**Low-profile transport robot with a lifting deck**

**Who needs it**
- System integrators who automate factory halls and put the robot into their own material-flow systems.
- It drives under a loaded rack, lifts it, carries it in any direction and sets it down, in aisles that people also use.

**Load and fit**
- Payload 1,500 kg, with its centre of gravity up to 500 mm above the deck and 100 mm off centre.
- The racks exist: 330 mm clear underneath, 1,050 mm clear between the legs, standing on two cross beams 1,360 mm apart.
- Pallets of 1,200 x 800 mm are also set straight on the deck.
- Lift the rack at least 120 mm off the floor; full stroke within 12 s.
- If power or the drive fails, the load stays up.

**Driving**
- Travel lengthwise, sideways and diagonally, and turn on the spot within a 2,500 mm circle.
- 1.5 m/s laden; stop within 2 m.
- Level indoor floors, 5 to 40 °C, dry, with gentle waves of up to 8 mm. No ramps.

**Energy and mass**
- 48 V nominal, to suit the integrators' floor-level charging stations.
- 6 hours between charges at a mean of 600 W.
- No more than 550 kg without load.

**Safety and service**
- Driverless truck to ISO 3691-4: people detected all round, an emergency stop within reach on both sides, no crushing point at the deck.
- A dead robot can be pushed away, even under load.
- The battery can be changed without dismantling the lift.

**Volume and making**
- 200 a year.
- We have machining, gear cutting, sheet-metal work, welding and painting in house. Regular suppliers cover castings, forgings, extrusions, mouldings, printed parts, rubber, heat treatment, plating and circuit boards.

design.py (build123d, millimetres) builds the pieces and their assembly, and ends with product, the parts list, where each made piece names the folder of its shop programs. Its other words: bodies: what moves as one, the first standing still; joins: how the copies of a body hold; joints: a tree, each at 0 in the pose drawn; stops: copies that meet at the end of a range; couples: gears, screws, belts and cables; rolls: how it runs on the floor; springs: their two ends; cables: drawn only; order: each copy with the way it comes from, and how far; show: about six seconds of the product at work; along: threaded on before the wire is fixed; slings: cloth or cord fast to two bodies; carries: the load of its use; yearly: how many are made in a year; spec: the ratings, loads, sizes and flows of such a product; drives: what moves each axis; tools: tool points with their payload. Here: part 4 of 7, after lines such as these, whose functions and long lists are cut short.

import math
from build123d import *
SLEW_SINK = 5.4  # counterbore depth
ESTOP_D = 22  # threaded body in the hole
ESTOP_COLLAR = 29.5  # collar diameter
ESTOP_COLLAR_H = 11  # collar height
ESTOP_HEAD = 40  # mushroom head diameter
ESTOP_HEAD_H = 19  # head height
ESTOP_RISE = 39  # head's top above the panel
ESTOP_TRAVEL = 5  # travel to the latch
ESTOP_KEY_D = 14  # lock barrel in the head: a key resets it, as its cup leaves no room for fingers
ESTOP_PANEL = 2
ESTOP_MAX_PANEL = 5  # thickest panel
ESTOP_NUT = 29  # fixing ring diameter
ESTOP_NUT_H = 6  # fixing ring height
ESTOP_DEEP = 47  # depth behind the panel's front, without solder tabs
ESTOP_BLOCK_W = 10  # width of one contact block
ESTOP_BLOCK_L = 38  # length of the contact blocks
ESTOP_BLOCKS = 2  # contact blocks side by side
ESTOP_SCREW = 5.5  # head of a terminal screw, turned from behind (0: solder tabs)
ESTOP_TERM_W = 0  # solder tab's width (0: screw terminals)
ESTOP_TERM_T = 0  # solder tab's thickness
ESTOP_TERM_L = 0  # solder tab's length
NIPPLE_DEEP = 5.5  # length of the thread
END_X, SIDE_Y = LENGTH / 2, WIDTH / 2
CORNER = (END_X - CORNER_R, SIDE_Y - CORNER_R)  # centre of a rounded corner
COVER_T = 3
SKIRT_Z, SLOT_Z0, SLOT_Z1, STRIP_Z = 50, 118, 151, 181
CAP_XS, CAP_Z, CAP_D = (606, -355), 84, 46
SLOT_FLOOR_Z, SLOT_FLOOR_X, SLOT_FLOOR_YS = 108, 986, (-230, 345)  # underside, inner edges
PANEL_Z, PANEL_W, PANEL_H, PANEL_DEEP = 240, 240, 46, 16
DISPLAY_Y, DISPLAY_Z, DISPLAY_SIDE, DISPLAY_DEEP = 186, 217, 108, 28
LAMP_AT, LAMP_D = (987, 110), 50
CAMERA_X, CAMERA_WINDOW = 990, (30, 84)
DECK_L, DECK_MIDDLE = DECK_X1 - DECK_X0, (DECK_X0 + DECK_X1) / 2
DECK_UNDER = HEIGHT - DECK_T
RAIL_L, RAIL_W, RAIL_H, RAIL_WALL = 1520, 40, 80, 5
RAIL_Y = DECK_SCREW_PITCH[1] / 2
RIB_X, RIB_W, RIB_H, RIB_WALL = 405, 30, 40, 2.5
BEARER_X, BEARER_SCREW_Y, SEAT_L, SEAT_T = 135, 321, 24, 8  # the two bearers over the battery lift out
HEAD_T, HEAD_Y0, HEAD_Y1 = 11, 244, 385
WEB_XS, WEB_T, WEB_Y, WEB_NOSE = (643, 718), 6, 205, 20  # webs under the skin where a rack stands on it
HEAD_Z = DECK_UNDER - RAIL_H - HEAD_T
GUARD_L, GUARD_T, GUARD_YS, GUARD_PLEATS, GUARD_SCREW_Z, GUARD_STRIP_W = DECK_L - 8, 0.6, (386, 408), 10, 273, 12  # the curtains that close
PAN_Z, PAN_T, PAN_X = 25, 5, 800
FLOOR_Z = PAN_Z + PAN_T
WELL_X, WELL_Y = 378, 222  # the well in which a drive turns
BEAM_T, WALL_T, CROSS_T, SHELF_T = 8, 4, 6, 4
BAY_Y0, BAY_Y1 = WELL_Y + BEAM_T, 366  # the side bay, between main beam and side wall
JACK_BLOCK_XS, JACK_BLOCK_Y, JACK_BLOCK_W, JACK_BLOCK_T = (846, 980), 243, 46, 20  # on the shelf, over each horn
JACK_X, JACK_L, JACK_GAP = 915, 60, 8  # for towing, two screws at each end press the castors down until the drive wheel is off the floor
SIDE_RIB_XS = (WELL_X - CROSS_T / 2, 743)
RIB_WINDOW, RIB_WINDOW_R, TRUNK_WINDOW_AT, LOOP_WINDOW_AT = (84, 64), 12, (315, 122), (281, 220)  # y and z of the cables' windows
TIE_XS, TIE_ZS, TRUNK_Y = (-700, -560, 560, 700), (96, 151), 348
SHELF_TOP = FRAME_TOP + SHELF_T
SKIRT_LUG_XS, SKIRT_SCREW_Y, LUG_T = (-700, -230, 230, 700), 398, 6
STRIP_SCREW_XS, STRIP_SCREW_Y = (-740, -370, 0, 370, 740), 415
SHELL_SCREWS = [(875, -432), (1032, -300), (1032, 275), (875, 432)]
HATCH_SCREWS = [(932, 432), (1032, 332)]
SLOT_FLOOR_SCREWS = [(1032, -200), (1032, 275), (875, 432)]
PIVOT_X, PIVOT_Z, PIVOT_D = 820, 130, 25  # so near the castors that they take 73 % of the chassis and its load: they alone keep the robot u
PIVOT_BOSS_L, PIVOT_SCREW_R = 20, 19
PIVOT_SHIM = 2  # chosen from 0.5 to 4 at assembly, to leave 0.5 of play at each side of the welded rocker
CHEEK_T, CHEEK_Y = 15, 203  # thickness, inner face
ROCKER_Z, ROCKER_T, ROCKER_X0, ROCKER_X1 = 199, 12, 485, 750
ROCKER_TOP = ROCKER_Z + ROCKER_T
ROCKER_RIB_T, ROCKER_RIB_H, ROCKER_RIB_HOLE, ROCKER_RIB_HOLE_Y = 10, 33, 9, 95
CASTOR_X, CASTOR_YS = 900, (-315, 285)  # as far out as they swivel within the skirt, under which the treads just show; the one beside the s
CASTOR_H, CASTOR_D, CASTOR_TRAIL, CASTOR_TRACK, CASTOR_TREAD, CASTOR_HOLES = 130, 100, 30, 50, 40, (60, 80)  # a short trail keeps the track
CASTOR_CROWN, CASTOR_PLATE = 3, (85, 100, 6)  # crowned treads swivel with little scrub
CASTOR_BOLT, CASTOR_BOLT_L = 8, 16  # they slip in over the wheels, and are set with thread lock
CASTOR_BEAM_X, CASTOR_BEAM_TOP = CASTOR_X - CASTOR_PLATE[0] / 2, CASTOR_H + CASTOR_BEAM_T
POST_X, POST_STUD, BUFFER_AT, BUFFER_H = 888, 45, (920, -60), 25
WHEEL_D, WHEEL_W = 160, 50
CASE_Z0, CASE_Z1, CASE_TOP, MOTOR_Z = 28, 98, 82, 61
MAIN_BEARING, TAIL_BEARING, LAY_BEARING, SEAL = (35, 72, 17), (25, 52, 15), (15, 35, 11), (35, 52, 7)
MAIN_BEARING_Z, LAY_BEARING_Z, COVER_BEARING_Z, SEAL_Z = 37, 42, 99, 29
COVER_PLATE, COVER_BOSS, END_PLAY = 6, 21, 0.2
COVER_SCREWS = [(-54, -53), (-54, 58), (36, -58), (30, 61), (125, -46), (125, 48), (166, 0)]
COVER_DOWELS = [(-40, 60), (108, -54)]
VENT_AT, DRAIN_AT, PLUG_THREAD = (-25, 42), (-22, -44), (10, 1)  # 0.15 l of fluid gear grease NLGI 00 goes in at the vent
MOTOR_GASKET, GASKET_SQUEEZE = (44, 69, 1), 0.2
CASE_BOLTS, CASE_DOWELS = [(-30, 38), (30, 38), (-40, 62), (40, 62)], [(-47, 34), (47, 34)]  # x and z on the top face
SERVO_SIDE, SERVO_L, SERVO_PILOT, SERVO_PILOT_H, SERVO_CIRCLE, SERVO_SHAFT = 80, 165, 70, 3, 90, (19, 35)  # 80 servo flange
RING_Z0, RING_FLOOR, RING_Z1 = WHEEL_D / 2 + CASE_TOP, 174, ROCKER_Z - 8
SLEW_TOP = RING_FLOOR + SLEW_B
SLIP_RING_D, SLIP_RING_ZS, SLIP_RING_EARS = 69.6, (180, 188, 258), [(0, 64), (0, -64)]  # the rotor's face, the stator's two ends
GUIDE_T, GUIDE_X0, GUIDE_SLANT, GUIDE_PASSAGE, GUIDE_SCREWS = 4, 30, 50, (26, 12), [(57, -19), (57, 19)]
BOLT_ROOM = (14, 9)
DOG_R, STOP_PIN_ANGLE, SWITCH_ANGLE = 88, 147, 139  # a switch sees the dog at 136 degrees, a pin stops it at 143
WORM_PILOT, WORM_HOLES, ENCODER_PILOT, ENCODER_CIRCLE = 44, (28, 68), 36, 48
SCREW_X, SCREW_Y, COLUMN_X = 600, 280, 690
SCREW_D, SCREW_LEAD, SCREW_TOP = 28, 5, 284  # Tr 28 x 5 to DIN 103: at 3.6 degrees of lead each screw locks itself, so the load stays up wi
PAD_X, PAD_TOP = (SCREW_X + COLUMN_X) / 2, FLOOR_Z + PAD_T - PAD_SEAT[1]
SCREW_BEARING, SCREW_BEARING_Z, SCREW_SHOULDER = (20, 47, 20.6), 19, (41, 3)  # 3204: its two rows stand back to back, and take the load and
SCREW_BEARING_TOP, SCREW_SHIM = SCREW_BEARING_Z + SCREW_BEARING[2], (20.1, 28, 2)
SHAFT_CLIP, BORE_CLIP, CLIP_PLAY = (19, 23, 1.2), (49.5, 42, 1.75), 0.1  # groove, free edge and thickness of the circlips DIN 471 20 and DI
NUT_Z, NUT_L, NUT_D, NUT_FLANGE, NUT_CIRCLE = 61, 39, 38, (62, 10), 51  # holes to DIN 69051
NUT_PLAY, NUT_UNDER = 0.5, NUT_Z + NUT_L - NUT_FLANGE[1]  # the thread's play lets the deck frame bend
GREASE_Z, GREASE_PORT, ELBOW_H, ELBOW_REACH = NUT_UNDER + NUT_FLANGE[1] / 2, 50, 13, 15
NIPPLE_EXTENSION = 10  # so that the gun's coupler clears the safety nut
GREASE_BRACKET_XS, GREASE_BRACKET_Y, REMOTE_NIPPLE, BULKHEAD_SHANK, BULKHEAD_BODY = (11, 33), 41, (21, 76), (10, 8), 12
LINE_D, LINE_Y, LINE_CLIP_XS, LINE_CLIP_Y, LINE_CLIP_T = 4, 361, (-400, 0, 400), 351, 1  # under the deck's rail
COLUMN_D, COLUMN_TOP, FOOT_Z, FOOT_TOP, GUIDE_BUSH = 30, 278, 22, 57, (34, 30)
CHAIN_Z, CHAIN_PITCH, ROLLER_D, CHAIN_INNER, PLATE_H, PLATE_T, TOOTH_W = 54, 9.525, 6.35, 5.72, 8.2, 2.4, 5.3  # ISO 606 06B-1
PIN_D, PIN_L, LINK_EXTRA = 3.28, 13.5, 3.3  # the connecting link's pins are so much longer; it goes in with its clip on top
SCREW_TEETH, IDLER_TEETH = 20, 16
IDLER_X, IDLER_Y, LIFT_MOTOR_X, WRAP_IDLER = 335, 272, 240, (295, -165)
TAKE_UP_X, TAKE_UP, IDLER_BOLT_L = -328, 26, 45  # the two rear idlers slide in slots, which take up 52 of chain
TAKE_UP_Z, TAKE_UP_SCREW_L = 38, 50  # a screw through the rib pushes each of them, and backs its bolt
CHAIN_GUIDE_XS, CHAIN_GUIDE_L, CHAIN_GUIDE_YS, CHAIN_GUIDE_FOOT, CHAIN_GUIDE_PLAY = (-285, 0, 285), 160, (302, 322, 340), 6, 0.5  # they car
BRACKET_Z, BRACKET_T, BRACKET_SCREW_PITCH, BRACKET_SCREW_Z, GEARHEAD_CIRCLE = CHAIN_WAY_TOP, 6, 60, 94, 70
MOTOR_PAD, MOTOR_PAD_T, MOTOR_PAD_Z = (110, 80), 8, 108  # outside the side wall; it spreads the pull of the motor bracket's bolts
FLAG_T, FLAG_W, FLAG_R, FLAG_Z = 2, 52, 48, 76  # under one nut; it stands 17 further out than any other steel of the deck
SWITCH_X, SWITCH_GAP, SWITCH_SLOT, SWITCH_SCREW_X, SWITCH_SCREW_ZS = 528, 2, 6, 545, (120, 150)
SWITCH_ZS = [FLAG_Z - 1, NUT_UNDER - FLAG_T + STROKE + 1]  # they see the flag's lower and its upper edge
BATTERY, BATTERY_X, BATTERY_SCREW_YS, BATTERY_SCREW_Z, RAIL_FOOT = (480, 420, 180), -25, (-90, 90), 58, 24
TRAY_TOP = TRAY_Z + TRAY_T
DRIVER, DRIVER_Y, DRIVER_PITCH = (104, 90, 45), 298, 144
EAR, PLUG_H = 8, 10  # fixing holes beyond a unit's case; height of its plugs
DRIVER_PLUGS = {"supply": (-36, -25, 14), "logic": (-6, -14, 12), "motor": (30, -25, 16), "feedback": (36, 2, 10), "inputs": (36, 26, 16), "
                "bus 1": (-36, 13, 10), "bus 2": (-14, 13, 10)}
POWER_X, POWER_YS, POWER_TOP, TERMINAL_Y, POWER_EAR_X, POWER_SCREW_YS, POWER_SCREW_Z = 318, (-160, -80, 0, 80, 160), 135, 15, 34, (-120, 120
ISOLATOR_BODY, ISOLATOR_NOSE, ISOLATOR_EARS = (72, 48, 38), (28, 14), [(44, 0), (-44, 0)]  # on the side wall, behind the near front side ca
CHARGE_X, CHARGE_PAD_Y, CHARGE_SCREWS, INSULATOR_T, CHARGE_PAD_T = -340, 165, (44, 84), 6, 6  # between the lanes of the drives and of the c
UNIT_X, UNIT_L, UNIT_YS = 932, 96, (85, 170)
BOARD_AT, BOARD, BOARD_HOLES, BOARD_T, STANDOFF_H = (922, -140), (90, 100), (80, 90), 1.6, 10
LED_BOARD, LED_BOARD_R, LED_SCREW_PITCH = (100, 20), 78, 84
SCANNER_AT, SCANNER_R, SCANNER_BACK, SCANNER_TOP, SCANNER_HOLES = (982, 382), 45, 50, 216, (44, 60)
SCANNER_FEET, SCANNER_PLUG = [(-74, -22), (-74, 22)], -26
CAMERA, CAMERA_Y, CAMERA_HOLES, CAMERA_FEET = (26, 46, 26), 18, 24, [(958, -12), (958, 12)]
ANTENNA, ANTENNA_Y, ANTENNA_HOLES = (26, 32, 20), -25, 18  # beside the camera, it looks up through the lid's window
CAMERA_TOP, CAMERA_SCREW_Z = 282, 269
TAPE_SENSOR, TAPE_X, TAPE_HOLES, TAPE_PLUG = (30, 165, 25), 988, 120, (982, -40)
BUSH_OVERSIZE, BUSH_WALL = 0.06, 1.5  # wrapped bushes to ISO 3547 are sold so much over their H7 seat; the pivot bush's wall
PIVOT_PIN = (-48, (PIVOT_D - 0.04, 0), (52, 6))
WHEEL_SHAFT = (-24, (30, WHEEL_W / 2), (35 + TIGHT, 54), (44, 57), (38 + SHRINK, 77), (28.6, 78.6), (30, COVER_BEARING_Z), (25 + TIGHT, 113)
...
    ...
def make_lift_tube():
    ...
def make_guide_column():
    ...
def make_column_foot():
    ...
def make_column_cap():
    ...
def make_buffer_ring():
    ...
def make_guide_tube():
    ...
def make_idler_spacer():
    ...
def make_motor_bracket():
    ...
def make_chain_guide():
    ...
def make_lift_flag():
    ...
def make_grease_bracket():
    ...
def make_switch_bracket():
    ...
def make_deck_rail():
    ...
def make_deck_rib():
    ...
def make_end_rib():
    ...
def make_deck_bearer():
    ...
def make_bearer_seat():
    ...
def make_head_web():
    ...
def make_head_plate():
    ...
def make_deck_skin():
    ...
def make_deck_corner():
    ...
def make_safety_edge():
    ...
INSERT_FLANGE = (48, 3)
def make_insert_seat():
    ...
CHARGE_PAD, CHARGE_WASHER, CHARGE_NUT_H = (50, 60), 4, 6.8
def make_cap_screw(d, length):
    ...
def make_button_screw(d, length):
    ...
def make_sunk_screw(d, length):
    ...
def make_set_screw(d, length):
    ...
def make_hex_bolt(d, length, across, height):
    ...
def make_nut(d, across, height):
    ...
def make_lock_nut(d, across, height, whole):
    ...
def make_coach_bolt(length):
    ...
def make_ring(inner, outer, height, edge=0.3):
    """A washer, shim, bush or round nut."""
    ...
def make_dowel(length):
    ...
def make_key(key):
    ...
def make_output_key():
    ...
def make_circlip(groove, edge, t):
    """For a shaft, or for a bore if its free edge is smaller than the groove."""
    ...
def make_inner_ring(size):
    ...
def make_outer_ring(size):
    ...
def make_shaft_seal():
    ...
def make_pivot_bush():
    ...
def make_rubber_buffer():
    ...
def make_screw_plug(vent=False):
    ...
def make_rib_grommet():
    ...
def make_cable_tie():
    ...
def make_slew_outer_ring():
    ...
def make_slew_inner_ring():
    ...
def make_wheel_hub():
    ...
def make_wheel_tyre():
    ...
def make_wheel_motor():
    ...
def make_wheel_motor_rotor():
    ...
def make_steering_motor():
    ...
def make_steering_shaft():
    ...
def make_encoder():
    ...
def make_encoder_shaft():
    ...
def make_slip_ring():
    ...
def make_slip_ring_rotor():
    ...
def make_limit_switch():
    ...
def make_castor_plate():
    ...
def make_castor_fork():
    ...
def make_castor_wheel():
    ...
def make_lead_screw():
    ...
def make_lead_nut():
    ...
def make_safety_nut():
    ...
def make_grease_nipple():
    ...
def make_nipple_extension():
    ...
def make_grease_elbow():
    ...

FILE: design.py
def make_bulkhead_elbow():
    (d, length), outlet = BULKHEAD_SHANK, Pos(0, 0, -BULKHEAD_BODY / 2) * FROM_X
    with BuildPart() as elbow:
        revolve(half_section((0, (d, length))), Axis.Z)
        block(-7, 7, -7, 7, -BULKHEAD_BODY, 0)
        boss([outlet], 9, ELBOW_REACH)
        tapped([Pos(0, 0, length)], 6, NIPPLE_DEEP + 2)
        bore([Location()], 2.5, BULKHEAD_BODY / 2)
        bore([outlet * Pos(0, 0, ELBOW_REACH)], LINE_D, ELBOW_REACH + 2)
    return elbow.part


def make_line_clip():
    eye = Pos(4, LINE_Y - LINE_CLIP_Y, -LINE_D / 2 - LINE_CLIP_T) * FROM_X
    with BuildPart() as clip:
        block(-4, 4, -5, LINE_Y - LINE_CLIP_Y + 1, -LINE_CLIP_T, 0)
        boss([eye * FROM_BELOW], LINE_D + 1.6 * LINE_CLIP_T, 8)
        bore([eye], LINE_D + 0.1, 8)
        bore([Location()], CLEAR[4], LINE_CLIP_T)
    return clip.part


def sprocket_teeth(teeth):
    """The toothed plate of a chain sprocket, with a roller's seat on +x."""
    r, seat = sprocket_r(teeth), ROLLER_D / 2 + 0.15
    with BuildSketch(Plane.XY.offset(CHAIN_Z)) as plate:
        Circle(r + 0.3 * ROLLER_D)
        with PolarLocations(r, teeth):
            Circle(seat, mode=Mode.SUBTRACT)
            Polygon((-1.4, -seat + 0.32), (4, -seat - 2), (4, seat + 2), (-1.4, seat - 0.32), align=None, mode=Mode.SUBTRACT)
    return plate.sketch


SCREW_HUB, MOTOR_HUB = (SCREW_BEARING_TOP + SCREW_SHIM[2], (33, LEAD_SCREW[-2][1])), (LEAD_SCREW[-2][1] - 14, (33, BRACKET_Z - 1))


def make_sprocket(teeth, hub):
    with BuildPart() as sprocket:
        extrude(sprocket_teeth(teeth), amount=TOOTH_W / 2, both=True)
        revolve(half_section(hub), Axis.Z)
        bore([Pos(0, 0, hub[1][1])], SPROCKET_KEY[3], hub[1][1] - hub[0])
        keyway(SPROCKET_KEY, hub)
        if hub == MOTOR_HUB:
            bore([Pos(0, hub[1][0] / 2, hub[1][1] - 4) * FROM_Y], 5, hub[1][0] / 2)
    return sprocket.part


def make_idler():
    with BuildPart() as idler:
        extrude(sprocket_teeth(IDLER_TEETH), amount=TOOTH_W / 2, both=True)
        boss([Pos(0, 0, CHAIN_Z - 4)], 32, 8)
        bore([Pos(0, 0, CHAIN_Z + 4)], 17.2, 8)
    return idler.part


def chain_band(z, width):
    """The chain's side plates or its pins' ends, as one band."""
    with BuildSketch(Plane.XY.offset(z)) as band:
        for outward, mode in ((width / 2, Mode.ADD), (-width / 2, Mode.SUBTRACT)):
            with BuildLine():
                arcs = [[on_wheel(w, heading + w[3] * wrap * f, outward) for f in (0, 0.5, 1)] for w, (heading, wrap, _) in zip(CHAIN_WHEELS, chain_runs(CHAIN_WHEELS))]
                for arc, following in zip(arcs, arcs[1:] + arcs[:1]):
                    ThreePointArc(*arc)
                    Line(arc[-1], following[0])
            make_face(mode=mode)
    return band.sketch


def make_lift_chain():
    with BuildPart() as chain:
        for side in (1, -1):
            extrude(chain_band(CHAIN_Z + side * CHAIN_INNER / 2, PLATE_H), amount=PLATE_T, dir=(0, 0, side))
            extrude(chain_band(CHAIN_Z + side * CHAIN_INNER / 2, PIN_D), amount=(PIN_L - CHAIN_INNER) / 2, dir=(0, 0, side))
        with BuildSketch(Plane.XY.offset(CHAIN_Z + CHAIN_INNER / 2 + PLATE_T)):  # the connecting link's clip and pins
            with Locations((0, SCREW_Y + sprocket_r(SCREW_TEETH))):
                SlotCenterToCenter(CHAIN_PITCH, PLATE_H - 1)
        extrude(amount=(PIN_L - CHAIN_INNER) / 2 - PLATE_T + LINK_EXTRA)
        with Locations(*[(p.X, p.Y, CHAIN_Z) for p in chain_rollers()[0]]):
            Cylinder(ROLLER_D / 2, CHAIN_INNER)
    return chain.part


GEARHEAD_TOP, LIFT_SERVO_Z, LIFT_SERVO_L, LIFT_PLUG_Y, LIFT_PLUG_Z = 215, 173, 195, 14, 193
LIFT_GROOVE = (SHAFT_CLIP[0], MOTOR_HUB[0] - SHAFT_CLIP[2] - CLIP_PLAY)  # for the circlip under the sprocket


def make_lift_motor():
    z = BRACKET_Z + BRACKET_T
    with BuildPart() as motor:
        boss([Pos(0, 0, z)], SERVO_SIDE, 58)  # planetary stage
        block(-40, 40, -40, 40, z + 58, GEARHEAD_TOP)  # bevel stage
        with BuildSketch(Plane.YZ.offset(-40)):
            with Locations((0, LIFT_SERVO_Z)):
                RectangleRounded(SERVO_SIDE - 2, SERVO_SIDE - 2, 14)
        extrude(amount=-LIFT_SERVO_L)
        boss([Pos(-40 - LIFT_SERVO_L, s * LIFT_PLUG_Y, LIFT_PLUG_Z) * FROM_BACK for s in (1, -1)], 14, PLUG_H)
        boss([Pos(0, 0, z) * FROM_BELOW], 50, 3)
        bore([Pos(0, 0, z - 3) * FROM_BELOW], SPROCKET_KEY[3] + 0.2, 30)
        bore([Pos(0, 0, z + 40)], 51, 14)  # the planet carrier's room
        tapped(at(GEARHEAD_HOLES, z, FROM_BELOW), 6, 12)
    return motor.part


def make_lift_motor_shaft():
    z = BRACKET_Z + BRACKET_T
    with BuildPart() as shaft:
        revolve(half_section((MOTOR_HUB[0] - 4, (LIFT_KEY[3], LIFT_GROOVE[1]), (LIFT_GROOVE[0], MOTOR_HUB[0]), (LIFT_KEY[3], z + 26.2), (50, z + 39.8))), Axis.Z)
        key_seat(LIFT_KEY)
    return shaft.part


# ================================================================ bought electrics
COMPUTER, CONTROLLER, NETWORK = (UNIT_L, 150, 42), (UNIT_L, 66, 42), (UNIT_L, 66, 30)
COMPUTER_PLUGS = {"supply": (-20, -55, 9), "bus": (-34, 25, 10), "link": (-14, 55, 10), "camera": (7, -50, 9), "display": (20, 20, 9), "aerial": (32, -50, 7)}
CONTROLLER_ROW = ("rear stops", "panel", "rear wheel", "rear steering", "contactor 2", "contactor 1", "front stops", "drives", "rear scanner")
CONTROLLER_PLUGS = {"supply": (-38, -20, 9), "link": (-22, -20, 9), "front steering": (-6, -20, 9), "front wheel": (10, -10, 9), "front scanner": (19, -24, 10),
                    "right edge": (-40, -6, 9), "left edge": (-24, -7, 9),
                    **{name: (10 * k - 40, 22 - 16 * (k % 2), 9) for k, name in enumerate(CONTROLLER_ROW)}}
NETWORK_PLUGS = {"supply": (-4, -18, 9), "trunk": (-34, 10, 10), "link": (-12, 18, 9), "camera": (18, -8, 9), "aerial": (36, -8, 7)}
CONVERTER_PLUGS = {"supply": (30, -25, 14), "drives": (10, -8, 12), "front": (-14, 26, 11), "rear": (-36, -25, 11)}
NODE_PLUGS = {"supply": (-33, -26), "battery": (-14, -39), "unit 1": (-14, 39), "unit 2": (4, 39), "tape": (22, 39), "left light": (35, 26), "lamp": (35, 13), "panel": (35, -12), "right light": (14, -39)}


def make_unit(size, plugs, ear_ys=(0,), fins=0):
    """An electronic unit in its own case, with a base plate and plugs on top"""
    length, w, h = size
    with BuildPart() as unit:
        block(-length / 2, length / 2, -w / 2, w / 2, 0, h)
        fillet(unit.edges().filter_by(Axis.Z), 4)
        block(-length / 2 - EAR - 6, length / 2 + EAR + 6, 8 - w / 2, w / 2 - 8, 0, 3)
        for k in range(fins):
            for side in (1, -1):
                block(-length / 2, length / 2, side * (w / 2 - 5), side * w / 2, 8 + 7 * k, 12 + 7 * k, Mode.SUBTRACT)
        bore(at([(s * (length / 2 + EAR), y) for s in (1, -1) for y in ear_ys], 3), CLEAR[4], 3)
        for x, y, d in plugs.values():
            boss([Pos(x, y, h)], d, PLUG_H)
    return unit.part


BATTERY_PLUGS = {"plus": (BATTERY[0] / 2, -190, 198, 18), "minus": (BATTERY[0] / 2, 190, 198, 18), "charge": (-BATTERY[0] / 2, 0, 150, 26), "bus": (-BATTERY[0] / 2, 120, 150, 10),
                 "switch": (BATTERY[0] / 2, -150, 186, 8)}


def make_battery():
    length, w, h = BATTERY
    with BuildPart() as battery:
        block(-length / 2, length / 2, -w / 2, w / 2, FLOOR_Z, FLOOR_Z + h)
        fillet(battery.edges().filter_by(Axis.Z), 10)
        for side in (1, -1):  # grips
            block(side * 150, side * 190, -60, 60, FLOOR_Z + h - 22, FLOOR_Z + h, Mode.SUBTRACT)
            block(side * 164, side * 176, -60, 60, FLOOR_Z + h - 6, FLOOR_Z + h)
        for x, y, z, d in BATTERY_PLUGS.values():
            boss([Pos(x, y, z) * (FROM_X if x > 0 else FROM_BACK)], d, PLUG_H)
        tapped([end * Pos(length / 2, y, BATTERY_SCREW_Z) * FROM_X for end in ENDS for y in BATTERY_SCREW_YS], 6, 12)
    return battery.part


TERMINALS = [(0, -TERMINAL_Y), (0, TERMINAL_Y)]
FEED_PLUGS = {"front steering": (-19, 18), "lift": (-19, 0), "rear wheel": (-19, -18), "front wheel": (19, 24), "converter": (19, 8), "rear steering": (19, -8), "chopper": (19, -24)}
COIL_PLUG, CHOPPER_PLUG = {"coil": (-18, 0)}, {"supply": (19, 0)}


def make_power_unit(kind):
    """Fuse holder, contactor or distribution block, with two M6 terminals on top, or the brake chopper"""
    body = POWER_TOP - 5
    with BuildPart() as unit:
        block(-POWER_EAR_X - 6, POWER_EAR_X + 6, -12, 12, TRAY_TOP, TRAY_TOP + 3)
        if kind == "contactor":
            boss([Pos(0, 0, TRAY_TOP)], 54, body - TRAY_TOP)
            boss(at(COIL_PLUG.values(), body), 8, 5)
        else:
            block(-26, 26, -32, 32, TRAY_TOP, body)
        if kind == "block":
            boss(at(FEED_PLUGS.values(), body), 13, 5)
        if kind == "chopper":
            boss(at(CHOPPER_PLUG.values(), body), 13, 5)
        else:
            boss(at(TERMINALS, body), 14, 5)
            tapped(at(TERMINALS, POWER_TOP), 6, 12)
        bore(at(POWER_EARS, TRAY_TOP + 3), CLEAR[4], 3)
    return unit.part


ISOLATOR_LEADS = {"in": (0, -6), "out": (0, 6), "tap": (-9.5, 0)}


def make_isolator():
    """Its key goes in through the side cap's hole, and comes out in the off position; its leads are potted in its nose"""
    length, w, h = ISOLATOR_BODY
    with BuildPart() as switch:
        block(-length / 2, length / 2, -w / 2, w / 2, 0, h)
        fillet(switch.edges().filter_by(Axis.Z), 6)
        block(ISOLATOR_EARS[1][0] - 7, ISOLATOR_EARS[0][0] + 7, -10, 10, 0, 4)
        bore(at(ISOLATOR_EARS, 4), CLEAR[5], 4)
        boss([FROM_BELOW], *ISOLATOR_NOSE)
        boss([Pos(0, 0, h)], 24, 16)
        block(-6, 6, -1.5, 1.5, h + 4, h + 16, Mode.SUBTRACT)  # for the key
    return switch.part


CABLE_LUG_T, LUG_REACH, LUG_H = 2, 17, 18


def make_cable_lug(d):
    with BuildPart() as lug:
        with BuildSketch():
            with Locations((LUG_REACH / 2, 0)):
                SlotCenterToCenter(LUG_REACH, 14)
        extrude(amount=CABLE_LUG_T)
        boss([Pos(LUG_REACH, 0, 0)], 12, LUG_H)
        bore([Pos(0, 0, CABLE_LUG_T)], d + 0.4, CABLE_LUG_T)
    return lug.part


def make_terminal_cover(span, w, screws, t, barrel=False):
    """A rubber cap over a lug or bus bar of that span, width and thickness, pushed onto its screws' heads"""
    skirt, top = 4.5, LUG_H if barrel else t + 8
    with BuildPart() as cover:
        for grown, z, mode in ((3.4, top, Mode.ADD), (0.4, t, Mode.SUBTRACT)):
            with BuildSketch(Plane.XY.offset(-skirt)):
                with Locations((span / 2, 0)):
                    SlotCenterToCenter(span, w + grown)
            extrude(amount=skirt + z, mode=mode)
        bore(at([(k * span, 0) for k in range(screws)], t + 6), CAP_HEAD[6] - 0.6, 6)
        if barrel:
            bore([Pos(span, 0, top)], 12.2, top)
    return cover.part

def make_scanner():
    z = SLOT_Z1 + 2
    with BuildPart() as scanner:
        boss([Pos(0, 0, z)], 2 * SCANNER_R, SCANNER_TOP - z)
        block(-SCANNER_BACK, 0, -SCANNER_R, SCANNER_R, z, SCANNER_TOP)
        with Locations((0, 0, z)):  # optics hood
            Cone(SCANNER_R - 8, SCANNER_R - 1, z - SLOT_Z0 + 4, align=HIGH)
        boss([Pos(SCANNER_PLUG, 0, SCANNER_TOP)], 14, PLUG_H)
        tapped(at(grid(*SCANNER_HOLES, -14), SCANNER_TOP), 5, 9)
    return scanner.part


CAMERA_PLUG = Pos(CAMERA_X, CAMERA_Y + CAMERA[1] / 2, CAMERA_SCREW_Z) * FROM_Y
ANTENNA_PLUG = Pos(CAMERA_X, ANTENNA_Y - ANTENNA[1] / 2, CAMERA_SCREW_Z) * FROM_NEAR


def window_case(size, y):
    """The case of what looks up through the lid's window."""
    with BuildSketch(Plane.XY.offset(CAMERA_TOP)) as outline:
        with Locations((CAMERA_X, y)):
            RectangleRounded(*size[:2], 3)
    extrude(outline.sketch, amount=-size[2])


def make_camera():
    with BuildPart() as camera:
        window_case(CAMERA, CAMERA_Y)
        bore(at([(CAMERA_X, CAMERA_Y + s * 14) for s in (1, -1)], CAMERA_TOP), 12, 1.5)  # lenses
        boss([CAMERA_PLUG], 9, PLUG_H)
        tapped(CAMERA_BACKS, 4, 8)
    return camera.part


def make_tape_sensor():
    w, length, h = TAPE_SENSOR
    with BuildPart() as sensor:
        block(TAPE_X - w / 2, TAPE_X + w / 2, -length / 2, length / 2, SKIRT_Z - h, SKIRT_Z)
        fillet(sensor.edges().filter_by(Axis.Z), 3)
        boss(at([TAPE_PLUG], SKIRT_Z), 9, PLUG_H)
        tapped(at(TAPE_SCREWS, SKIRT_Z), 4, 10)
    return sensor.part


def make_antenna():
    with BuildPart() as antenna:
        window_case(ANTENNA, ANTENNA_Y)
        boss([ANTENNA_PLUG], 7, PLUG_H)
        tapped(ANTENNA_BACKS, 4, 8)
    return antenna.part


def make_display():
    with BuildPart() as display:
        with BuildSketch():
            RectangleRounded(DISPLAY_SIDE - 2, DISPLAY_SIDE - 2, 3)
        extrude(amount=9)
        block(-46, 14, -45, 45, 8.4, 9, Mode.SUBTRACT)  # screen
        boss(at([(33, y) for y in (-30, 0, 30)], 9), 16, 4)  # service sockets under their caps
        boss([Pos(DISPLAY_PLUG, 0, 0) * FROM_BELOW], 10, 6)
        tapped(at(DISPLAY_HOLES, 0, FROM_BELOW), 4, 6)
    return display.part


BUTTON_BEHIND, LAMP_BEHIND = 24, 22


def make_button(grip=False):
    with BuildPart() as button:
        revolve(half_section((-BUTTON_BEHIND, (20, -14), (22, 0), (29, 7), (22, 11))), Axis.Z)
        if grip:
            block(-14, 14, -4, 4, 11, PANEL_DEEP)
    return button.part


def make_top_lamp():
    with BuildPart() as lamp:  # its rim lies on the lid, not in it
        revolve(half_section((-LAMP_BEHIND, (20, -14), (22, 0), (LAMP_D, 2)), edge=0.6), Axis.Z)
        bore([Pos(0, 0, 2)], 14, 0.6)
    return lamp.part


def make_estop_body():
    with BuildPart() as body:
        Cylinder(ESTOP_COLLAR / 2, ESTOP_COLLAR_H, align=(Align.CENTER, Align.CENTER, Align.MIN))
        fillet(body.edges().group_by(Axis.Z)[-1], 1.2)
        Cylinder(ESTOP_D / 2, ESTOP_MAX_PANEL + ESTOP_NUT_H + 2, rotation=(180, 0, 0), align=(Align.CENTER, Align.CENTER, Align.MIN))
        with Locations((0, 0, ESTOP_COLLAR_H)):
            Cylinder(0.41 * ESTOP_D + 0.15, 2 * ESTOP_TRAVEL + 2, mode=Mode.SUBTRACT)  # the head's stem slides here
    return body.part


def make_estop_head():
    with BuildPart() as head:
        with Locations((0, 0, ESTOP_RISE - ESTOP_HEAD_H / 2)):
            Cylinder(ESTOP_HEAD / 2, ESTOP_HEAD_H)
        fillet(head.edges().group_by(Axis.Z)[-1], 0.5 * ESTOP_HEAD_H)
        fillet(head.edges().group_by(Axis.Z)[0], 1.5)
        with Locations((0, 0, ESTOP_COLLAR_H - 0.8)):
            Cylinder(0.41 * ESTOP_D, ESTOP_RISE - ESTOP_COLLAR_H - 2, align=(Align.CENTER, Align.CENTER, Align.MIN))
        with BuildSketch(Plane.XY.offset(ESTOP_RISE)):  # the gap round the lock's barrel, and its keyway
            Circle(ESTOP_KEY_D / 2 + 0.5)
            Circle(ESTOP_KEY_D / 2, mode=Mode.SUBTRACT)
            Rectangle(2, 0.55 * ESTOP_KEY_D)
        extrude(amount=-3, mode=Mode.SUBTRACT)
    return head.part


def make_estop_nut():
    with BuildPart() as nut:
        with Locations((0, 0, -ESTOP_PANEL - ESTOP_NUT_H / 2)):
            Cylinder(ESTOP_NUT / 2, ESTOP_NUT_H)
            with PolarLocations(ESTOP_NUT / 2, 12):
                Cylinder(0.05 * ESTOP_NUT, ESTOP_NUT_H, mode=Mode.SUBTRACT)
            Cylinder(ESTOP_D / 2, ESTOP_NUT_H, mode=Mode.SUBTRACT)
    return nut.part


def make_estop_contacts():
    top = -ESTOP_MAX_PANEL - ESTOP_NUT_H - 2
    with BuildPart() as contacts:
        with Locations((0, 0, top - 3)):
            Box(ESTOP_COLLAR, ESTOP_COLLAR, 6)  # coupling on the body's end
        fillet(contacts.edges().filter_by(Axis.Z), 2)
        with Locations((0, 0, (top - 6 - ESTOP_DEEP) / 2)):
            with GridLocations(ESTOP_BLOCK_W, 0, ESTOP_BLOCKS, 1):
                Box(ESTOP_BLOCK_W - 0.3, ESTOP_BLOCK_L, ESTOP_DEEP + top - 6)
        if ESTOP_SCREW:
            with GridLocations(ESTOP_BLOCK_W, ESTOP_BLOCK_L, ESTOP_BLOCKS, 2):
                with Locations((0, 0, 8 - ESTOP_DEEP)):
                    Box(4.5, 12, 4.5, mode=Mode.SUBTRACT)  # the wire goes in at the block's end
            with GridLocations(ESTOP_BLOCK_W, ESTOP_BLOCK_L - 10, ESTOP_BLOCKS, 2):
                with Locations((0, 0, -ESTOP_DEEP)):
                    Cylinder(ESTOP_SCREW / 2 + 0.5, 6, mode=Mode.SUBTRACT)
                with Locations((0, 0, 2.2 - ESTOP_DEEP)):
                    Cylinder(ESTOP_SCREW / 2, 2.4)  # terminal screw, sunk
                with Locations((0, 0, 1 - ESTOP_DEEP)):
                    Box(ESTOP_SCREW, 1, 1.6, mode=Mode.SUBTRACT)
        else:
            with Locations((0, 0, -ESTOP_DEEP - ESTOP_TERM_L / 2)):
                with GridLocations(ESTOP_BLOCK_W, ESTOP_BLOCK_L - 1.6 * ESTOP_TERM_W, ESTOP_BLOCKS, 2):
                    Box(ESTOP_TERM_W, ESTOP_TERM_T, ESTOP_TERM_L)
    return contacts.part


def make_side_cap():
    with BuildPart() as cap:  # blind plug to EN 62444
        revolve(half_section((-10, (40, 0), (CAP_D, 2.5)), (-10, (33, -2), (0, 2.5))), Axis.Z)
        block(-11, 11, -1.5, 1.5, 0.5, 2.5, Mode.SUBTRACT)
    return cap.part


def make_lid_bolt():
    with BuildPart() as bolt:
        revolve(half_section((-16, (8, 0), (20, 1.8)), edge=0.6), Axis.Z)
        hexagon(5, 1.8, -3.5, Mode.SUBTRACT)
    return bolt.part


# ================================================================ assembly
def spread(frames, places, piece):
    return [frame * place * piece for frame in frames for place in places]


def up(z):
    return [Pos(0, 0, z)]


HERE = [Location()]
LUG_PLACES = [Pos(x, y, z) * Rot(0, 0, 0 if x > CORNER[0] else math.copysign(90, y))
              for z, screws in ((SLOT_FLOOR_Z - SHELF_T, SLOT_FLOOR_SCREWS), (SHELF_TOP, SHELL_SCREWS + HATCH_SCREWS)) for x, y in screws]
GUARD_CLAMPS = [Pos(0, STRIP_SCREW_Y, STRIP_Z + GUARD_T), Pos(0, RAIL_Y + RAIL_W / 2 + GUARD_T, GUARD_SCREW_Z) * FROM_Y]
TWIN_WHEELS = [Pos(-CASTOR_TRAIL, side * CASTOR_TRACK / 2, CASTOR_D / 2) * way for side, way in ((1, FROM_Y), (-1, FROM_NEAR))]
LAY_BEARINGS = [LAY_AXIS * Pos(0, 0, z) for z in (LAY_BEARING_Z, COVER_BEARING_Z)]
STOP_FLOORS = [stop * Pos(0, 0, -CUP_DEEP) for stop in STOPS]
CAP_HOLES = [Pos(x, SIDE_Y, CAP_Z) * FROM_Y for x in CAP_XS]
FLAG_SCREW = 1  # the lift screw whose nut carries the flag
LIFT_SWITCHES = [SCREW_AXES[FLAG_SCREW] * Pos(FLAG_R + SWITCH_GAP, 0, z) * FROM_X for z in SWITCH_ZS]
HOLES_UNDER_SHEET = [FLAG_HOLES if k == FLAG_SCREW else GREASE_BRACKET_HOLES * (k % 2 == 0) for k in range(4)]
NUT_SCREWS = [axis * Pos(*hole, NUT_UNDER - FLAG_T * (hole in holes)) * FROM_BELOW for axis, holes in zip(NUT_AXES, HOLES_UNDER_SHEET) for hole in NUT_HOLES]
LINE_CLIPS = at([(x, LINE_CLIP_Y) for x in LINE_CLIP_XS], DECK_UNDER - RAIL_H)
TAKE_UP_SCREWS = [Pos(x - IDLER_SPACER[1][0] / 2 - TAKE_UP_SCREW_L, y, TAKE_UP_Z) * FROM_BACK for x, y, _, _ in CHAIN_WHEELS[2:4]]
SIDE_RIBS, CABLE_RIB = at([(x, 0) for x in (SIDE_RIB_XS[1], -SIDE_RIB_XS[0], -SIDE_RIB_XS[1])]), Pos(SIDE_RIB_XS[0], 0, 0)
RIB_WINDOWS = [rib * Pos(0, *TRUNK_WINDOW_AT) for rib in (*SIDE_RIBS, CABLE_RIB)] + [CABLE_RIB * Pos(0, *LOOP_WINDOW_AT)]
ACROSS_DECK = Pos(0, 0, DECK_UNDER - RIB_H / 2) * Rot(0, 0, 90)
BEARERS = at([(BEARER_X, 0), (-BEARER_X, 0)])
CHARGE_PADS = [seat * Pos(0, 0, PAN_Z - INSULATOR_T - CHARGE_PAD_T) for seat in CHARGE_SEATS]
CHARGE_LUGS = [pad * Pos(0, 0, CHARGE_PAD_T + INSULATOR_T + CHARGE_WASHER + CHARGE_NUT_H) * Rot(0, 0, 180) for pad in CHARGE_PADS]
POWER_LUGS = [POWER_SEATS[k] * Pos(0, side * TERMINAL_Y, POWER_TOP) * Rot(0, 0, side * 90) for k, side in ((0, -1), (4, 1), (0, 1), (2, -1))]  # plus, minus, to and from the isolator
BAR_PLACES = [Pos(POWER_X, (a + b) / 2, POWER_TOP) for a, b in zip(POWER_YS[2:], POWER_YS[3:])]
LED_SEAT = Pos(LED_BOARD_R - BOARD_T, 0, 0) * FROM_X * Rot(0, 0, 90)
STEER_SWITCH_Z = ROCKER_Z - 0.5

if __name__ == "__main__":
    m4x8, m5x10, m6x10, m6x20, m5_set, m12_nut = make_cap_screw(4, 8), make_cap_screw(5, 10), make_cap_screw(6, 10), make_cap_screw(6, 20), make_set_screw(5, 6), make_nut(12, 18, 6)
    panel_nut, dowel, switch, driver = make_nut(22, 26, 5), make_dowel(16), make_limit_switch(), make_unit(DRIVER, DRIVER_PLUGS, fins=5)
    m4x8_button, m4x10_button = make_button_screw(4, 8), make_button_screw(4, 10)
    assembly = Compound(children=[
        make_floor_pan(),  # Floor pan-1
        *spread(HERE, at([(0, s * (WELL_Y + BEAM_T / 2)) for s in (1, -1)]), make_main_beam()),  # Main beam
        *spread(ENDS, at([(SIDE_RIB_XS[0], 0)]), make_cross_member()),  # Cross member
        *spread(ENDS, SIDE_RIBS, make_side_rib()),  # Side rib
        *spread(ENDS, [CABLE_RIB], make_cable_rib()),  # Cable rib
        *spread(ENDS, RIB_WINDOWS, make_rib_grommet()),  # Rib grommet
        *spread(ENDS, at([(x, 0) for x in TIE_XS]), make_cable_tie()),  # Cable tie
        *spread(ENDS, at([(PAD_X, 0), (-PAD_X, 0)]), make_lift_pad()),  # Lift pad
        *spread(ENDS, [side * Pos(0, 0, WELL_Y) for side in PIVOT_SIDES], make_pivot_boss()),  # Pivot boss
        *spread(ENDS, HERE, make_side_wall()),  # Side wall
        LIFT_MOTOR * make_motor_pad(),  # Motor pad-1
        *spread(ENDS, at([(x, SKIRT_SCREW_Y) for x in SKIRT_LUG_XS], SKIRT_Z + COVER_T), make_skirt_lug()),  # Skirt lug
        *spread(ENDS, HERE, make_end_shelf()),  # End shelf
        *spread(ENDS, JACK_BLOCKS, make_jack_block()),  # Jack block
        *spread(ENDS, [seat * Pos(JACK_X, 0, CASTOR_BEAM_TOP + JACK_GAP + JACK_L - SHELF_TOP) for seat in JACK_BLOCKS], make_set_screw(12, JACK_L)),  # Jack screw
        *spread(ENDS, [seat * Pos(JACK_X, 0, JACK_BLOCK_T) for seat in JACK_BLOCKS], m12_nut),  # Jack nut
        *spread(STEER_AXES, HERE, make_rocker_plate()),  # Rocker plate
        *spread(ENDS, at([(ROCKER_X0 + ROCKER_RIB_T / 2, 0), (ROCKER_X1 - ROCKER_RIB_T / 2, 0)]), make_rocker_rib()),  # Rocker rib
        *spread(ENDS, at([(PIVOT_X, s * (CHEEK_Y + CHEEK_T / 2)) for s in (1, -1)], PIVOT_Z, FROM_NEAR), make_rocker_cheek()),  # Rocker cheek
        *spread(ENDS, at([(CASTOR_X, 0)]), make_castor_beam()),  # Castor beam
        *spread(ENDS, [side * Pos(0, 0, CHEEK_Y + CHEEK_T) for side in PIVOT_SIDES], make_pivot_bush()),  # Pivot bush
        *spread(ENDS, [side * Pos(0, 0, WELL_Y - PIVOT_SHIM) for side in PIVOT_SIDES], make_ring(PIVOT_D + 0.1, 35, PIVOT_SHIM, 0)),  # Pivot shim
        *spread(ENDS, [side * Pos(0, 0, BAY_Y0 + PIVOT_BOSS_L) for side in PIVOT_SIDES], make_pivot_pin()),  # Pivot pin
        *spread(ENDS, [side * hole for side in PIVOT_SIDES for hole in at(PIVOT_HOLES, BAY_Y0 + PIVOT_BOSS_L + PIVOT_PIN[-1][1])], make_cap_screw(6, 16)),  # Pivot screw
        *spread(ENDS, [side * Pos(0, 0, CHEEK_Y + CHEEK_T) for side in SWING_STOP_SIDES], make_cap_screw(12, 16)),  # Rocker stop screw
        *spread(ENDS, at([(POST_X, 0)], CASTOR_BEAM_TOP), make_limiter_post()),  # Limiter post
        *spread(ENDS, at([(POST_X, 0)], CASTOR_H, FROM_BELOW), make_lock_nut(12, 18, 10.8, 14.4)),  # Post nut
        *spread(ENDS, at([(POST_X, 0)], SHELF_TOP), make_rocker_spring()),  # Rocker spring
        *spread(ENDS, at([BUFFER_AT], CASTOR_BEAM_TOP), make_rubber_buffer()),  # Rocker buffer
        *spread(CASTORS, HERE, make_castor_plate()),  # Castor plate
        *spread(CASTORS, HERE, make_castor_fork()),  # Castor fork
        *spread(CASTORS, TWIN_WHEELS, make_castor_wheel()),  # Castor wheel
        *spread(CASTORS, at(grid(*CASTOR_HOLES), CASTOR_H - CASTOR_PLATE[2], FROM_BELOW), make_hex_bolt(CASTOR_BOLT, CASTOR_BOLT_L, 13, 5.3)),  # Castor bolt
        *spread(GEARBOXES, HERE, make_gear_housing()),  # Gear housing
        *spread(GEARBOXES, HERE, make_gear_cover()),  # Gear cover
        *spread(GEARBOXES, at(COVER_SCREWS, CASE_Z1 + COVER_PLATE), make_cap_screw(5, 16)),  # Gear cover screw
        *spread(GEARBOXES, at([VENT_AT], CASE_Z1 + COVER_PLATE), make_screw_plug(vent=True)),  # Vent plug
        *spread(GEARBOXES, at([DRAIN_AT], CASE_Z1 + COVER_PLATE), make_screw_plug()),  # Drain plug
        *spread(GEARBOXES, at(COVER_DOWELS, CASE_Z1 - 11), dowel),  # Cover dowel
        *spread(GEARBOXES, [Pos(x, CASE_TOP - 10, z) * FROM_Y for x, z in CASE_DOWELS], dowel),  # Housing dowel
        *spread(GEARBOXES, [Pos(x, RING_FLOOR - BOLT_ROOM[1] - WHEEL_D / 2, z) * FROM_Y for x, z in CASE_BOLTS], make_cap_screw(8, 16)),  # Housing bolt
        *spread(GEARBOXES, up(MAIN_BEARING_Z), make_outer_ring(MAIN_BEARING)),  # Main bearing outer ring
        *spread(GEARBOXES, up(MAIN_BEARING_Z), make_inner_ring(MAIN_BEARING)),  # Main bearing inner ring
        *spread(GEARBOXES, up(COVER_BEARING_Z), make_outer_ring(TAIL_BEARING)),  # Tail bearing outer ring
        *spread(GEARBOXES, up(COVER_BEARING_Z), make_inner_ring(TAIL_BEARING)),  # Tail bearing inner ring
        *spread(GEARBOXES, LAY_BEARINGS, make_outer_ring(LAY_BEARING)),  # Lay bearing outer ring
        *spread(GEARBOXES, LAY_BEARINGS, make_inner_ring(LAY_BEARING)),  # Lay bearing inner ring
        *spread(GEARBOXES, up(SEAL_Z), make_shaft_seal()),  # Shaft seal
        *spread(GEARBOXES, HERE, make_wheel_shaft()),  # Wheel shaft
        *spread(GEARBOXES, HERE, make_output_key()),  # Output key
        *spread(GEARBOXES, HERE, make_output_gear()),  # Output gear
        *spread(GEARBOXES, up(OUTPUT_GEAR[1][1] + 0.05), make_circlip(WHEEL_SHAFT[5][0], 36, 1.5)),  # Gear circlip
        *spread(GEARBOXES, HERE, make_key(WHEEL_KEY)),  # Wheel key
        *spread(GEARBOXES, HERE, make_wheel_hub()),  # Drive wheel hub
        *spread(GEARBOXES, HERE, make_wheel_tyre()),  # Drive wheel tyre
        *spread(GEARBOXES, [FROM_BELOW * Pos(0, 0, WHEEL_W / 2)], make_wheel_washer()),  # Wheel washer
        *spread(GEARBOXES, [FROM_BELOW * Pos(0, 0, WHEEL_W / 2 + WHEEL_WASHER_T)], make_cap_screw(10, 25)),  # Wheel bolt
        *spread(GEARBOXES, [LAY_AXIS], make_lay_shaft()),  # Lay shaft
        *spread(GEARBOXES, [LAY_AXIS], make_key(LAY_KEY)),  # Lay key
        *spread(GEARBOXES, [LAY_AXIS], make_lay_gear()),  # Lay gear
        *spread(GEARBOXES, [LAY_AXIS * Pos(0, 0, LAY_GEAR[1][1])], make_ring(15.1, 21, 2, 0)),  # Lay shim
        *spread(GEARBOXES, [MOTOR_AXIS * Pos(0, 0, MOTOR_Z + SERVO_PILOT_H - GASKET_SQUEEZE)], make_motor_gasket()),  # Motor gasket
        *spread(GEARBOXES, [MOTOR_AXIS], make_wheel_motor()),  # Wheel motor
        *spread(GEARBOXES, [MOTOR_AXIS], make_wheel_motor_rotor()),  # Wheel motor rotor
        *spread(GEARBOXES, [MOTOR_AXIS], make_key(MOTOR_KEY)),  # Motor key
        *spread(GEARBOXES, [MOTOR_AXIS], make_motor_pinion()),  # Motor pinion
        *spread(GEARBOXES, [MOTOR_AXIS * Pos(0, SERVO_SHAFT[0] / 2 + 6, MOTOR_SET_SCREW_Z) * FROM_Y], m5_set),  # Motor set screw
        *spread(GEARBOXES, [MOTOR_AXIS * hole for hole in at(SERVO_HOLES, MOTOR_Z - 8, FROM_BELOW)], make_cap_screw(6, 16)),  # Motor screw
        *spread(STEER_AXES, HERE, make_steering_gear()),  # Steering gear
        *spread(STEER_AXES, HERE, make_cable_guide()),  # Cable guide
        *spread(STEER_AXES, at(GUIDE_SCREWS, RING_Z0 - GUIDE_T, FROM_BELOW), make_cap_screw(4, 12)),  # Cable guide screw
        *spread(STEER_AXES, at([(DOG_R, 0)], RING_Z1 - 10), dowel),  # Steering dog
        *spread(STEER_AXES, up(RING_FLOOR), make_slew_outer_ring()),  # Slewing bearing outer ring
        *spread(STEER_AXES, up(RING_FLOOR), make_slew_inner_ring()),  # Slewing bearing inner ring
        *spread(STEER_AXES, at(SLEW_OUTER_HOLES, SLEW_TOP - SLEW_SINK), make_cap_screw(5, 25)),  # Outer ring screw
        *spread(STEER_AXES, HERE, make_slewing_hub()),  # Slewing hub
        *spread(STEER_AXES, at(SLEW_INNER_HOLES, ROCKER_TOP), make_cap_screw(5, 25)),  # Inner ring screw
        *spread(STEER_AXES, HERE, make_slip_ring()),  # Slip ring
        *spread(STEER_AXES, HERE, make_slip_ring_rotor()),  # Slip ring rotor
        *spread(STEER_AXES, at(SLIP_RING_EARS, ROCKER_TOP + 3), m4x8),  # Slip ring screw
        *spread(STEER_AXES, at(STOP_PINS, RING_Z1 + 1.5), dowel),  # Steering stop pin
        *spread(STEER_AXES, at(STEER_SWITCHES, STEER_SWITCH_Z), switch),  # Steering limit switch
        *spread(STEER_AXES, at(STEER_SWITCHES, ROCKER_TOP), m12_nut),  # Steering switch nut
        *spread(STEER_AXES, [WORM_AXIS], make_steering_motor()),  # Steering motor
        *spread(STEER_AXES, [WORM_AXIS * PINION_TURN], make_steering_shaft()),  # Steering motor shaft
        *spread(STEER_AXES, [WORM_AXIS * hole for hole in at(grid(*WORM_HOLES), ROCKER_Z, FROM_BELOW)], make_sunk_screw(6, 20)),  # Steering motor screw
        *spread(STEER_AXES, [WORM_AXIS * PINION_TURN], make_key(STEER_KEY)),  # Steering key
        *spread(STEER_AXES, [WORM_AXIS * PINION_TURN], make_steering_pinion()),  # Steering pinion
        *spread(STEER_AXES, [WORM_AXIS * PINION_TURN * Pos(0, STEER_KEY[3] / 2 + 6, STEER_SET_SCREW_Z) * FROM_Y], m5_set),  # Steering set screw
        *spread(STEER_AXES, [ENCODER_AXIS], make_encoder()),  # Steering encoder
        *spread(STEER_AXES, [ENCODER_AXIS * PINION_TURN], make_encoder_shaft()),  # Steering encoder shaft
        *spread(STEER_AXES, [ENCODER_AXIS * hole for hole in at(ENCODER_HOLES, ROCKER_Z, FROM_BELOW)], make_sunk_screw(3, 16)),  # Encoder screw
        *spread(STEER_AXES, [ENCODER_AXIS * PINION_TURN], make_encoder_pinion()),  # Encoder pinion
        *spread(STEER_AXES, [ENCODER_AXIS * PINION_TURN * Pos(0, 4.5 + 6, STEER_SET_SCREW_Z) * FROM_Y], m5_set),  # Encoder set screw
        *spread(SCREW_AXES, HERE, make_screw_housing()),  # Screw housing
        *spread(SCREW_AXES, at(PAD_HOLES, SCREW_HOUSING[-1][1]), make_sunk_screw(6, 12)),  # Screw housing screw
        *spread(SCREW_AXES, up(SCREW_BEARING_Z), make_outer_ring(SCREW_BEARING)),  # Screw bearing outer ring
        *spread(SCREW_AXES, up(SCREW_BEARING_Z), make_inner_ring(SCREW_BEARING)),  # Screw bearing inner ring
        *spread(SCREW_AXES, up(SCREW_BEARING_TOP + CLIP_PLAY / 2), make_circlip(*BORE_CLIP)),  # Housing circlip
        *spread(SCREW_AXES, up(SCREW_BEARING_TOP), make_ring(*SCREW_SHIM, 0)),  # Screw shim
        *spread(SCREWS_TURNED, HERE, make_lead_screw()),  # Lead screw
        *spread(SCREWS_TURNED, HERE, make_key(SPROCKET_KEY)),  # Screw key
        *spread(SCREWS_TURNED, HERE, make_sprocket(SCREW_TEETH, SCREW_HUB)),  # Screw sprocket
        *spread(SCREW_AXES, up(LEAD_SCREW[1][1] + CLIP_PLAY / 2), make_circlip(*SHAFT_CLIP)),  # Screw circlip
        *spread(NUT_AXES, HERE, make_safety_nut()),  # Safety nut
        *spread(NUT_AXES, HERE, make_lead_nut()),  # Lead nut
        *spread(NEAR_NUTS, [GREASE_HOLE], make_nipple_extension()),  # Nipple extension
        *spread(NEAR_NUTS, [GREASE_HOLE * Pos(0, 0, NIPPLE_EXTENSION), REMOTE_HOLE * Pos(0, 0, BULKHEAD_SHANK[1])], make_grease_nipple()),  # Grease nipple
        *spread(NEAR_NUTS, HERE, make_grease_bracket()),  # Grease bracket
        *spread(NEAR_NUTS, [REMOTE_HOLE], make_bulkhead_elbow()),  # Bulkhead elbow
        *spread(NEAR_NUTS, [REMOTE_HOLE * Pos(0, 0, FLAG_T)], make_nut(BULKHEAD_SHANK[0], 16, 5)),  # Bulkhead nut
        *spread(FAR_NUTS, [GREASE_HOLE], make_grease_elbow()),  # Grease elbow
        *spread(ENDS, LINE_CLIPS, make_line_clip()),  # Line clip
        *spread(ENDS, [clip * Pos(0, 0, -LINE_CLIP_T) * FROM_BELOW for clip in LINE_CLIPS], m4x8_button),  # Line clip screw
        SCREW_AXES[FLAG_SCREW] * make_lift_flag(),  # Lift flag-1
        *spread(HERE, NUT_SCREWS, make_cap_screw(6, 35)),  # Lead nut screw

        *spread(SCREW_AXES, HERE, make_lift_tube()),  # Lift tube
        *spread(COLUMN_AXES, HERE, make_column_foot()),  # Column foot
        *spread(COLUMN_AXES, at(PAD_HOLES, COLUMN_FOOT[2][1]), make_cap_screw(6, 16)),  # Column foot screw
        *spread(COLUMN_AXES, HERE, make_guide_column()),  # Guide column
        *spread(COLUMN_AXES, [Pos(0, 0, COLUMN_FOOT[0]) * FROM_BELOW, Pos(0, 0, SCREW_TOP)], make_sunk_screw(8, 20)),  # Column screw
        *spread(COLUMN_AXES, HERE, make_buffer_ring()),  # Buffer ring
        *spread(COLUMN_AXES, HERE, make_column_cap()),  # Column cap
        *spread(COLUMN_AXES, HERE, make_guide_tube()),  # Guide tube
        *spread(COLUMN_AXES, up(NUT_Z), make_ring(COLUMN_D + 0.08, GUIDE_BUSH[0] + BUSH_OVERSIZE, GUIDE_BUSH[1], 0.5)),  # Guide bush
        *spread(IDLERS, HERE, make_idler_spacer()),  # Idler spacer
        *spread(IDLERS, up(IDLER_SPACER[-1][1]), make_ring(10.05, 17, 9)),  # Idler race
        *spread(IDLERS, HERE, make_idler()),  # Idler sprocket
        *spread(HERE, at([CHAIN_WHEELS[k][:2] for k in IDLER_WHEELS], PAN_Z, FROM_BELOW), make_coach_bolt(IDLER_BOLT_L)),  # Idler bolt
        *spread(IDLERS, up(IDLER_SPACER[-1][1] + 9), make_nut(10, 16, 8.4)),  # Idler nut
        *spread(HERE, TAKE_UP_SCREWS, make_hex_bolt(6, TAKE_UP_SCREW_L, 10, 4)),  # Take-up screw
        *spread(HERE, at([(CROSS_T - WELL_X, s * IDLER_Y) for s in (1, -1)], TAKE_UP_Z, FROM_X), make_nut(6, 10, 5.2)),  # Take-up nut
        *spread(CHAIN_GUIDES, HERE, make_chain_guide()),  # Chain guide
        *spread(CHAIN_GUIDES, at(CHAIN_GUIDE_HOLES, FLOOR_Z + CHAIN_GUIDE_FOOT), m5x10),  # Chain guide screw
        LIFT_MOTOR * make_motor_bracket(),  # Motor bracket-1
        *spread([LIFT_MOTOR], [bolt * Pos(0, 0, WALL_T + MOTOR_PAD_T) for bolt in BRACKET_BOLTS], make_cap_screw(8, 30)),  # Motor bracket bolt
        *spread([LIFT_MOTOR], [bolt * Pos(0, 0, -BRACKET_T) * FROM_BELOW for bolt in BRACKET_BOLTS], make_lock_nut(8, 13, 6.8, 9.2)),  # Motor bracket nut
        LIFT_MOTOR * make_lift_motor(),  # Lift motor-1
        *spread([LIFT_MOTOR], at(GEARHEAD_HOLES, BRACKET_Z, FROM_BELOW), make_sunk_screw(6, 16)),  # Lift motor screw
        SPROCKETS[MOTOR_WHEEL] * make_lift_motor_shaft(),  # Lift motor shaft-1
        SPROCKETS[MOTOR_WHEEL] * make_key(LIFT_KEY),  # Lift motor key-1
        SPROCKETS[MOTOR_WHEEL] * make_sprocket(IDLER_TEETH, MOTOR_HUB),  # Motor sprocket-1
        SPROCKETS[MOTOR_WHEEL] * Pos(0, SPROCKET_KEY[3] / 2 + 6, MOTOR_HUB[1][1] - 4) * FROM_Y * m5_set,  # Sprocket set screw-1
        LIFT_MOTOR * Pos(0, 0, LIFT_GROOVE[1] + CLIP_PLAY) * make_circlip(*SHAFT_CLIP),  # Sprocket circlip-1
        make_lift_chain(),  # Lift chain-1
        make_switch_bracket(),  # Switch bracket-1
        *spread(HERE, [Pos(-SWITCH_SCREW_X, BAY_Y0 + COVER_T, z) * FROM_Y for z in SWITCH_SCREW_ZS], m5x10),  # Switch bracket screw
        *spread(LIFT_SWITCHES, HERE, switch),  # Lift limit switch
        *spread([Pos(-SWITCH_X, SCREW_Y, z) for z in SWITCH_ZS], [FROM_X, Pos(-COVER_T, 0, 0) * FROM_BACK], m12_nut),  # Lift switch nut
        *spread(ENDS, at([(0, RAIL_Y)], DECK_UNDER - RAIL_H / 2), make_deck_rail()),  # Deck rail
        *spread(ENDS, [Pos(RIB_X, 0, 0) * ACROSS_DECK], make_deck_rib()),  # Deck rib
        *spread(ENDS, [Pos((RAIL_L + RIB_W) / 2, 0, 0) * ACROSS_DECK], make_end_rib()),  # End rib
        *spread(ENDS, [bearer * Pos(0, 0, DECK_UNDER - RIB_H) for bearer in BEARERS], make_bearer_seat()),  # Bearer seat
        *spread(BEARERS, [ACROSS_DECK], make_deck_bearer()),  # Deck bearer
        *spread(BEARERS, at([(0, BEARER_SCREW_Y), (0, -BEARER_SCREW_Y)], DECK_UNDER - RIB_H + RIB_WALL), m5x10),  # Bearer screw
        *spread(ENDS, at([(s * x, 0) for s in (1, -1) for x in WEB_XS]), make_head_web()),  # Head web
        *spread(ENDS, at([(s * sum(WEB_XS) / 2, 0) for s in (1, -1)], DECK_UNDER - INSERT_FLANGE[1]), make_insert_seat()),  # Insert seat
        *spread(up(HEAD_Z + HEAD_T / 2), FLIPS, make_head_plate()),  # Head plate
        *spread(SCREW_AXES + COLUMN_AXES, at(TUBE_HOLES, HEAD_Z + HEAD_T), m6x20),  # Head plate screw
        make_deck_skin(),  # Deck skin-1
        *spread(DECK_SIDES, at([(s * (DECK_L - COVER_T) / 2, 0) for s in (1, -1)]), make_deck_corner()),  # Deck corner
        *spread(DECK_SIDES, HERE, make_safety_edge()),  # Safety edge
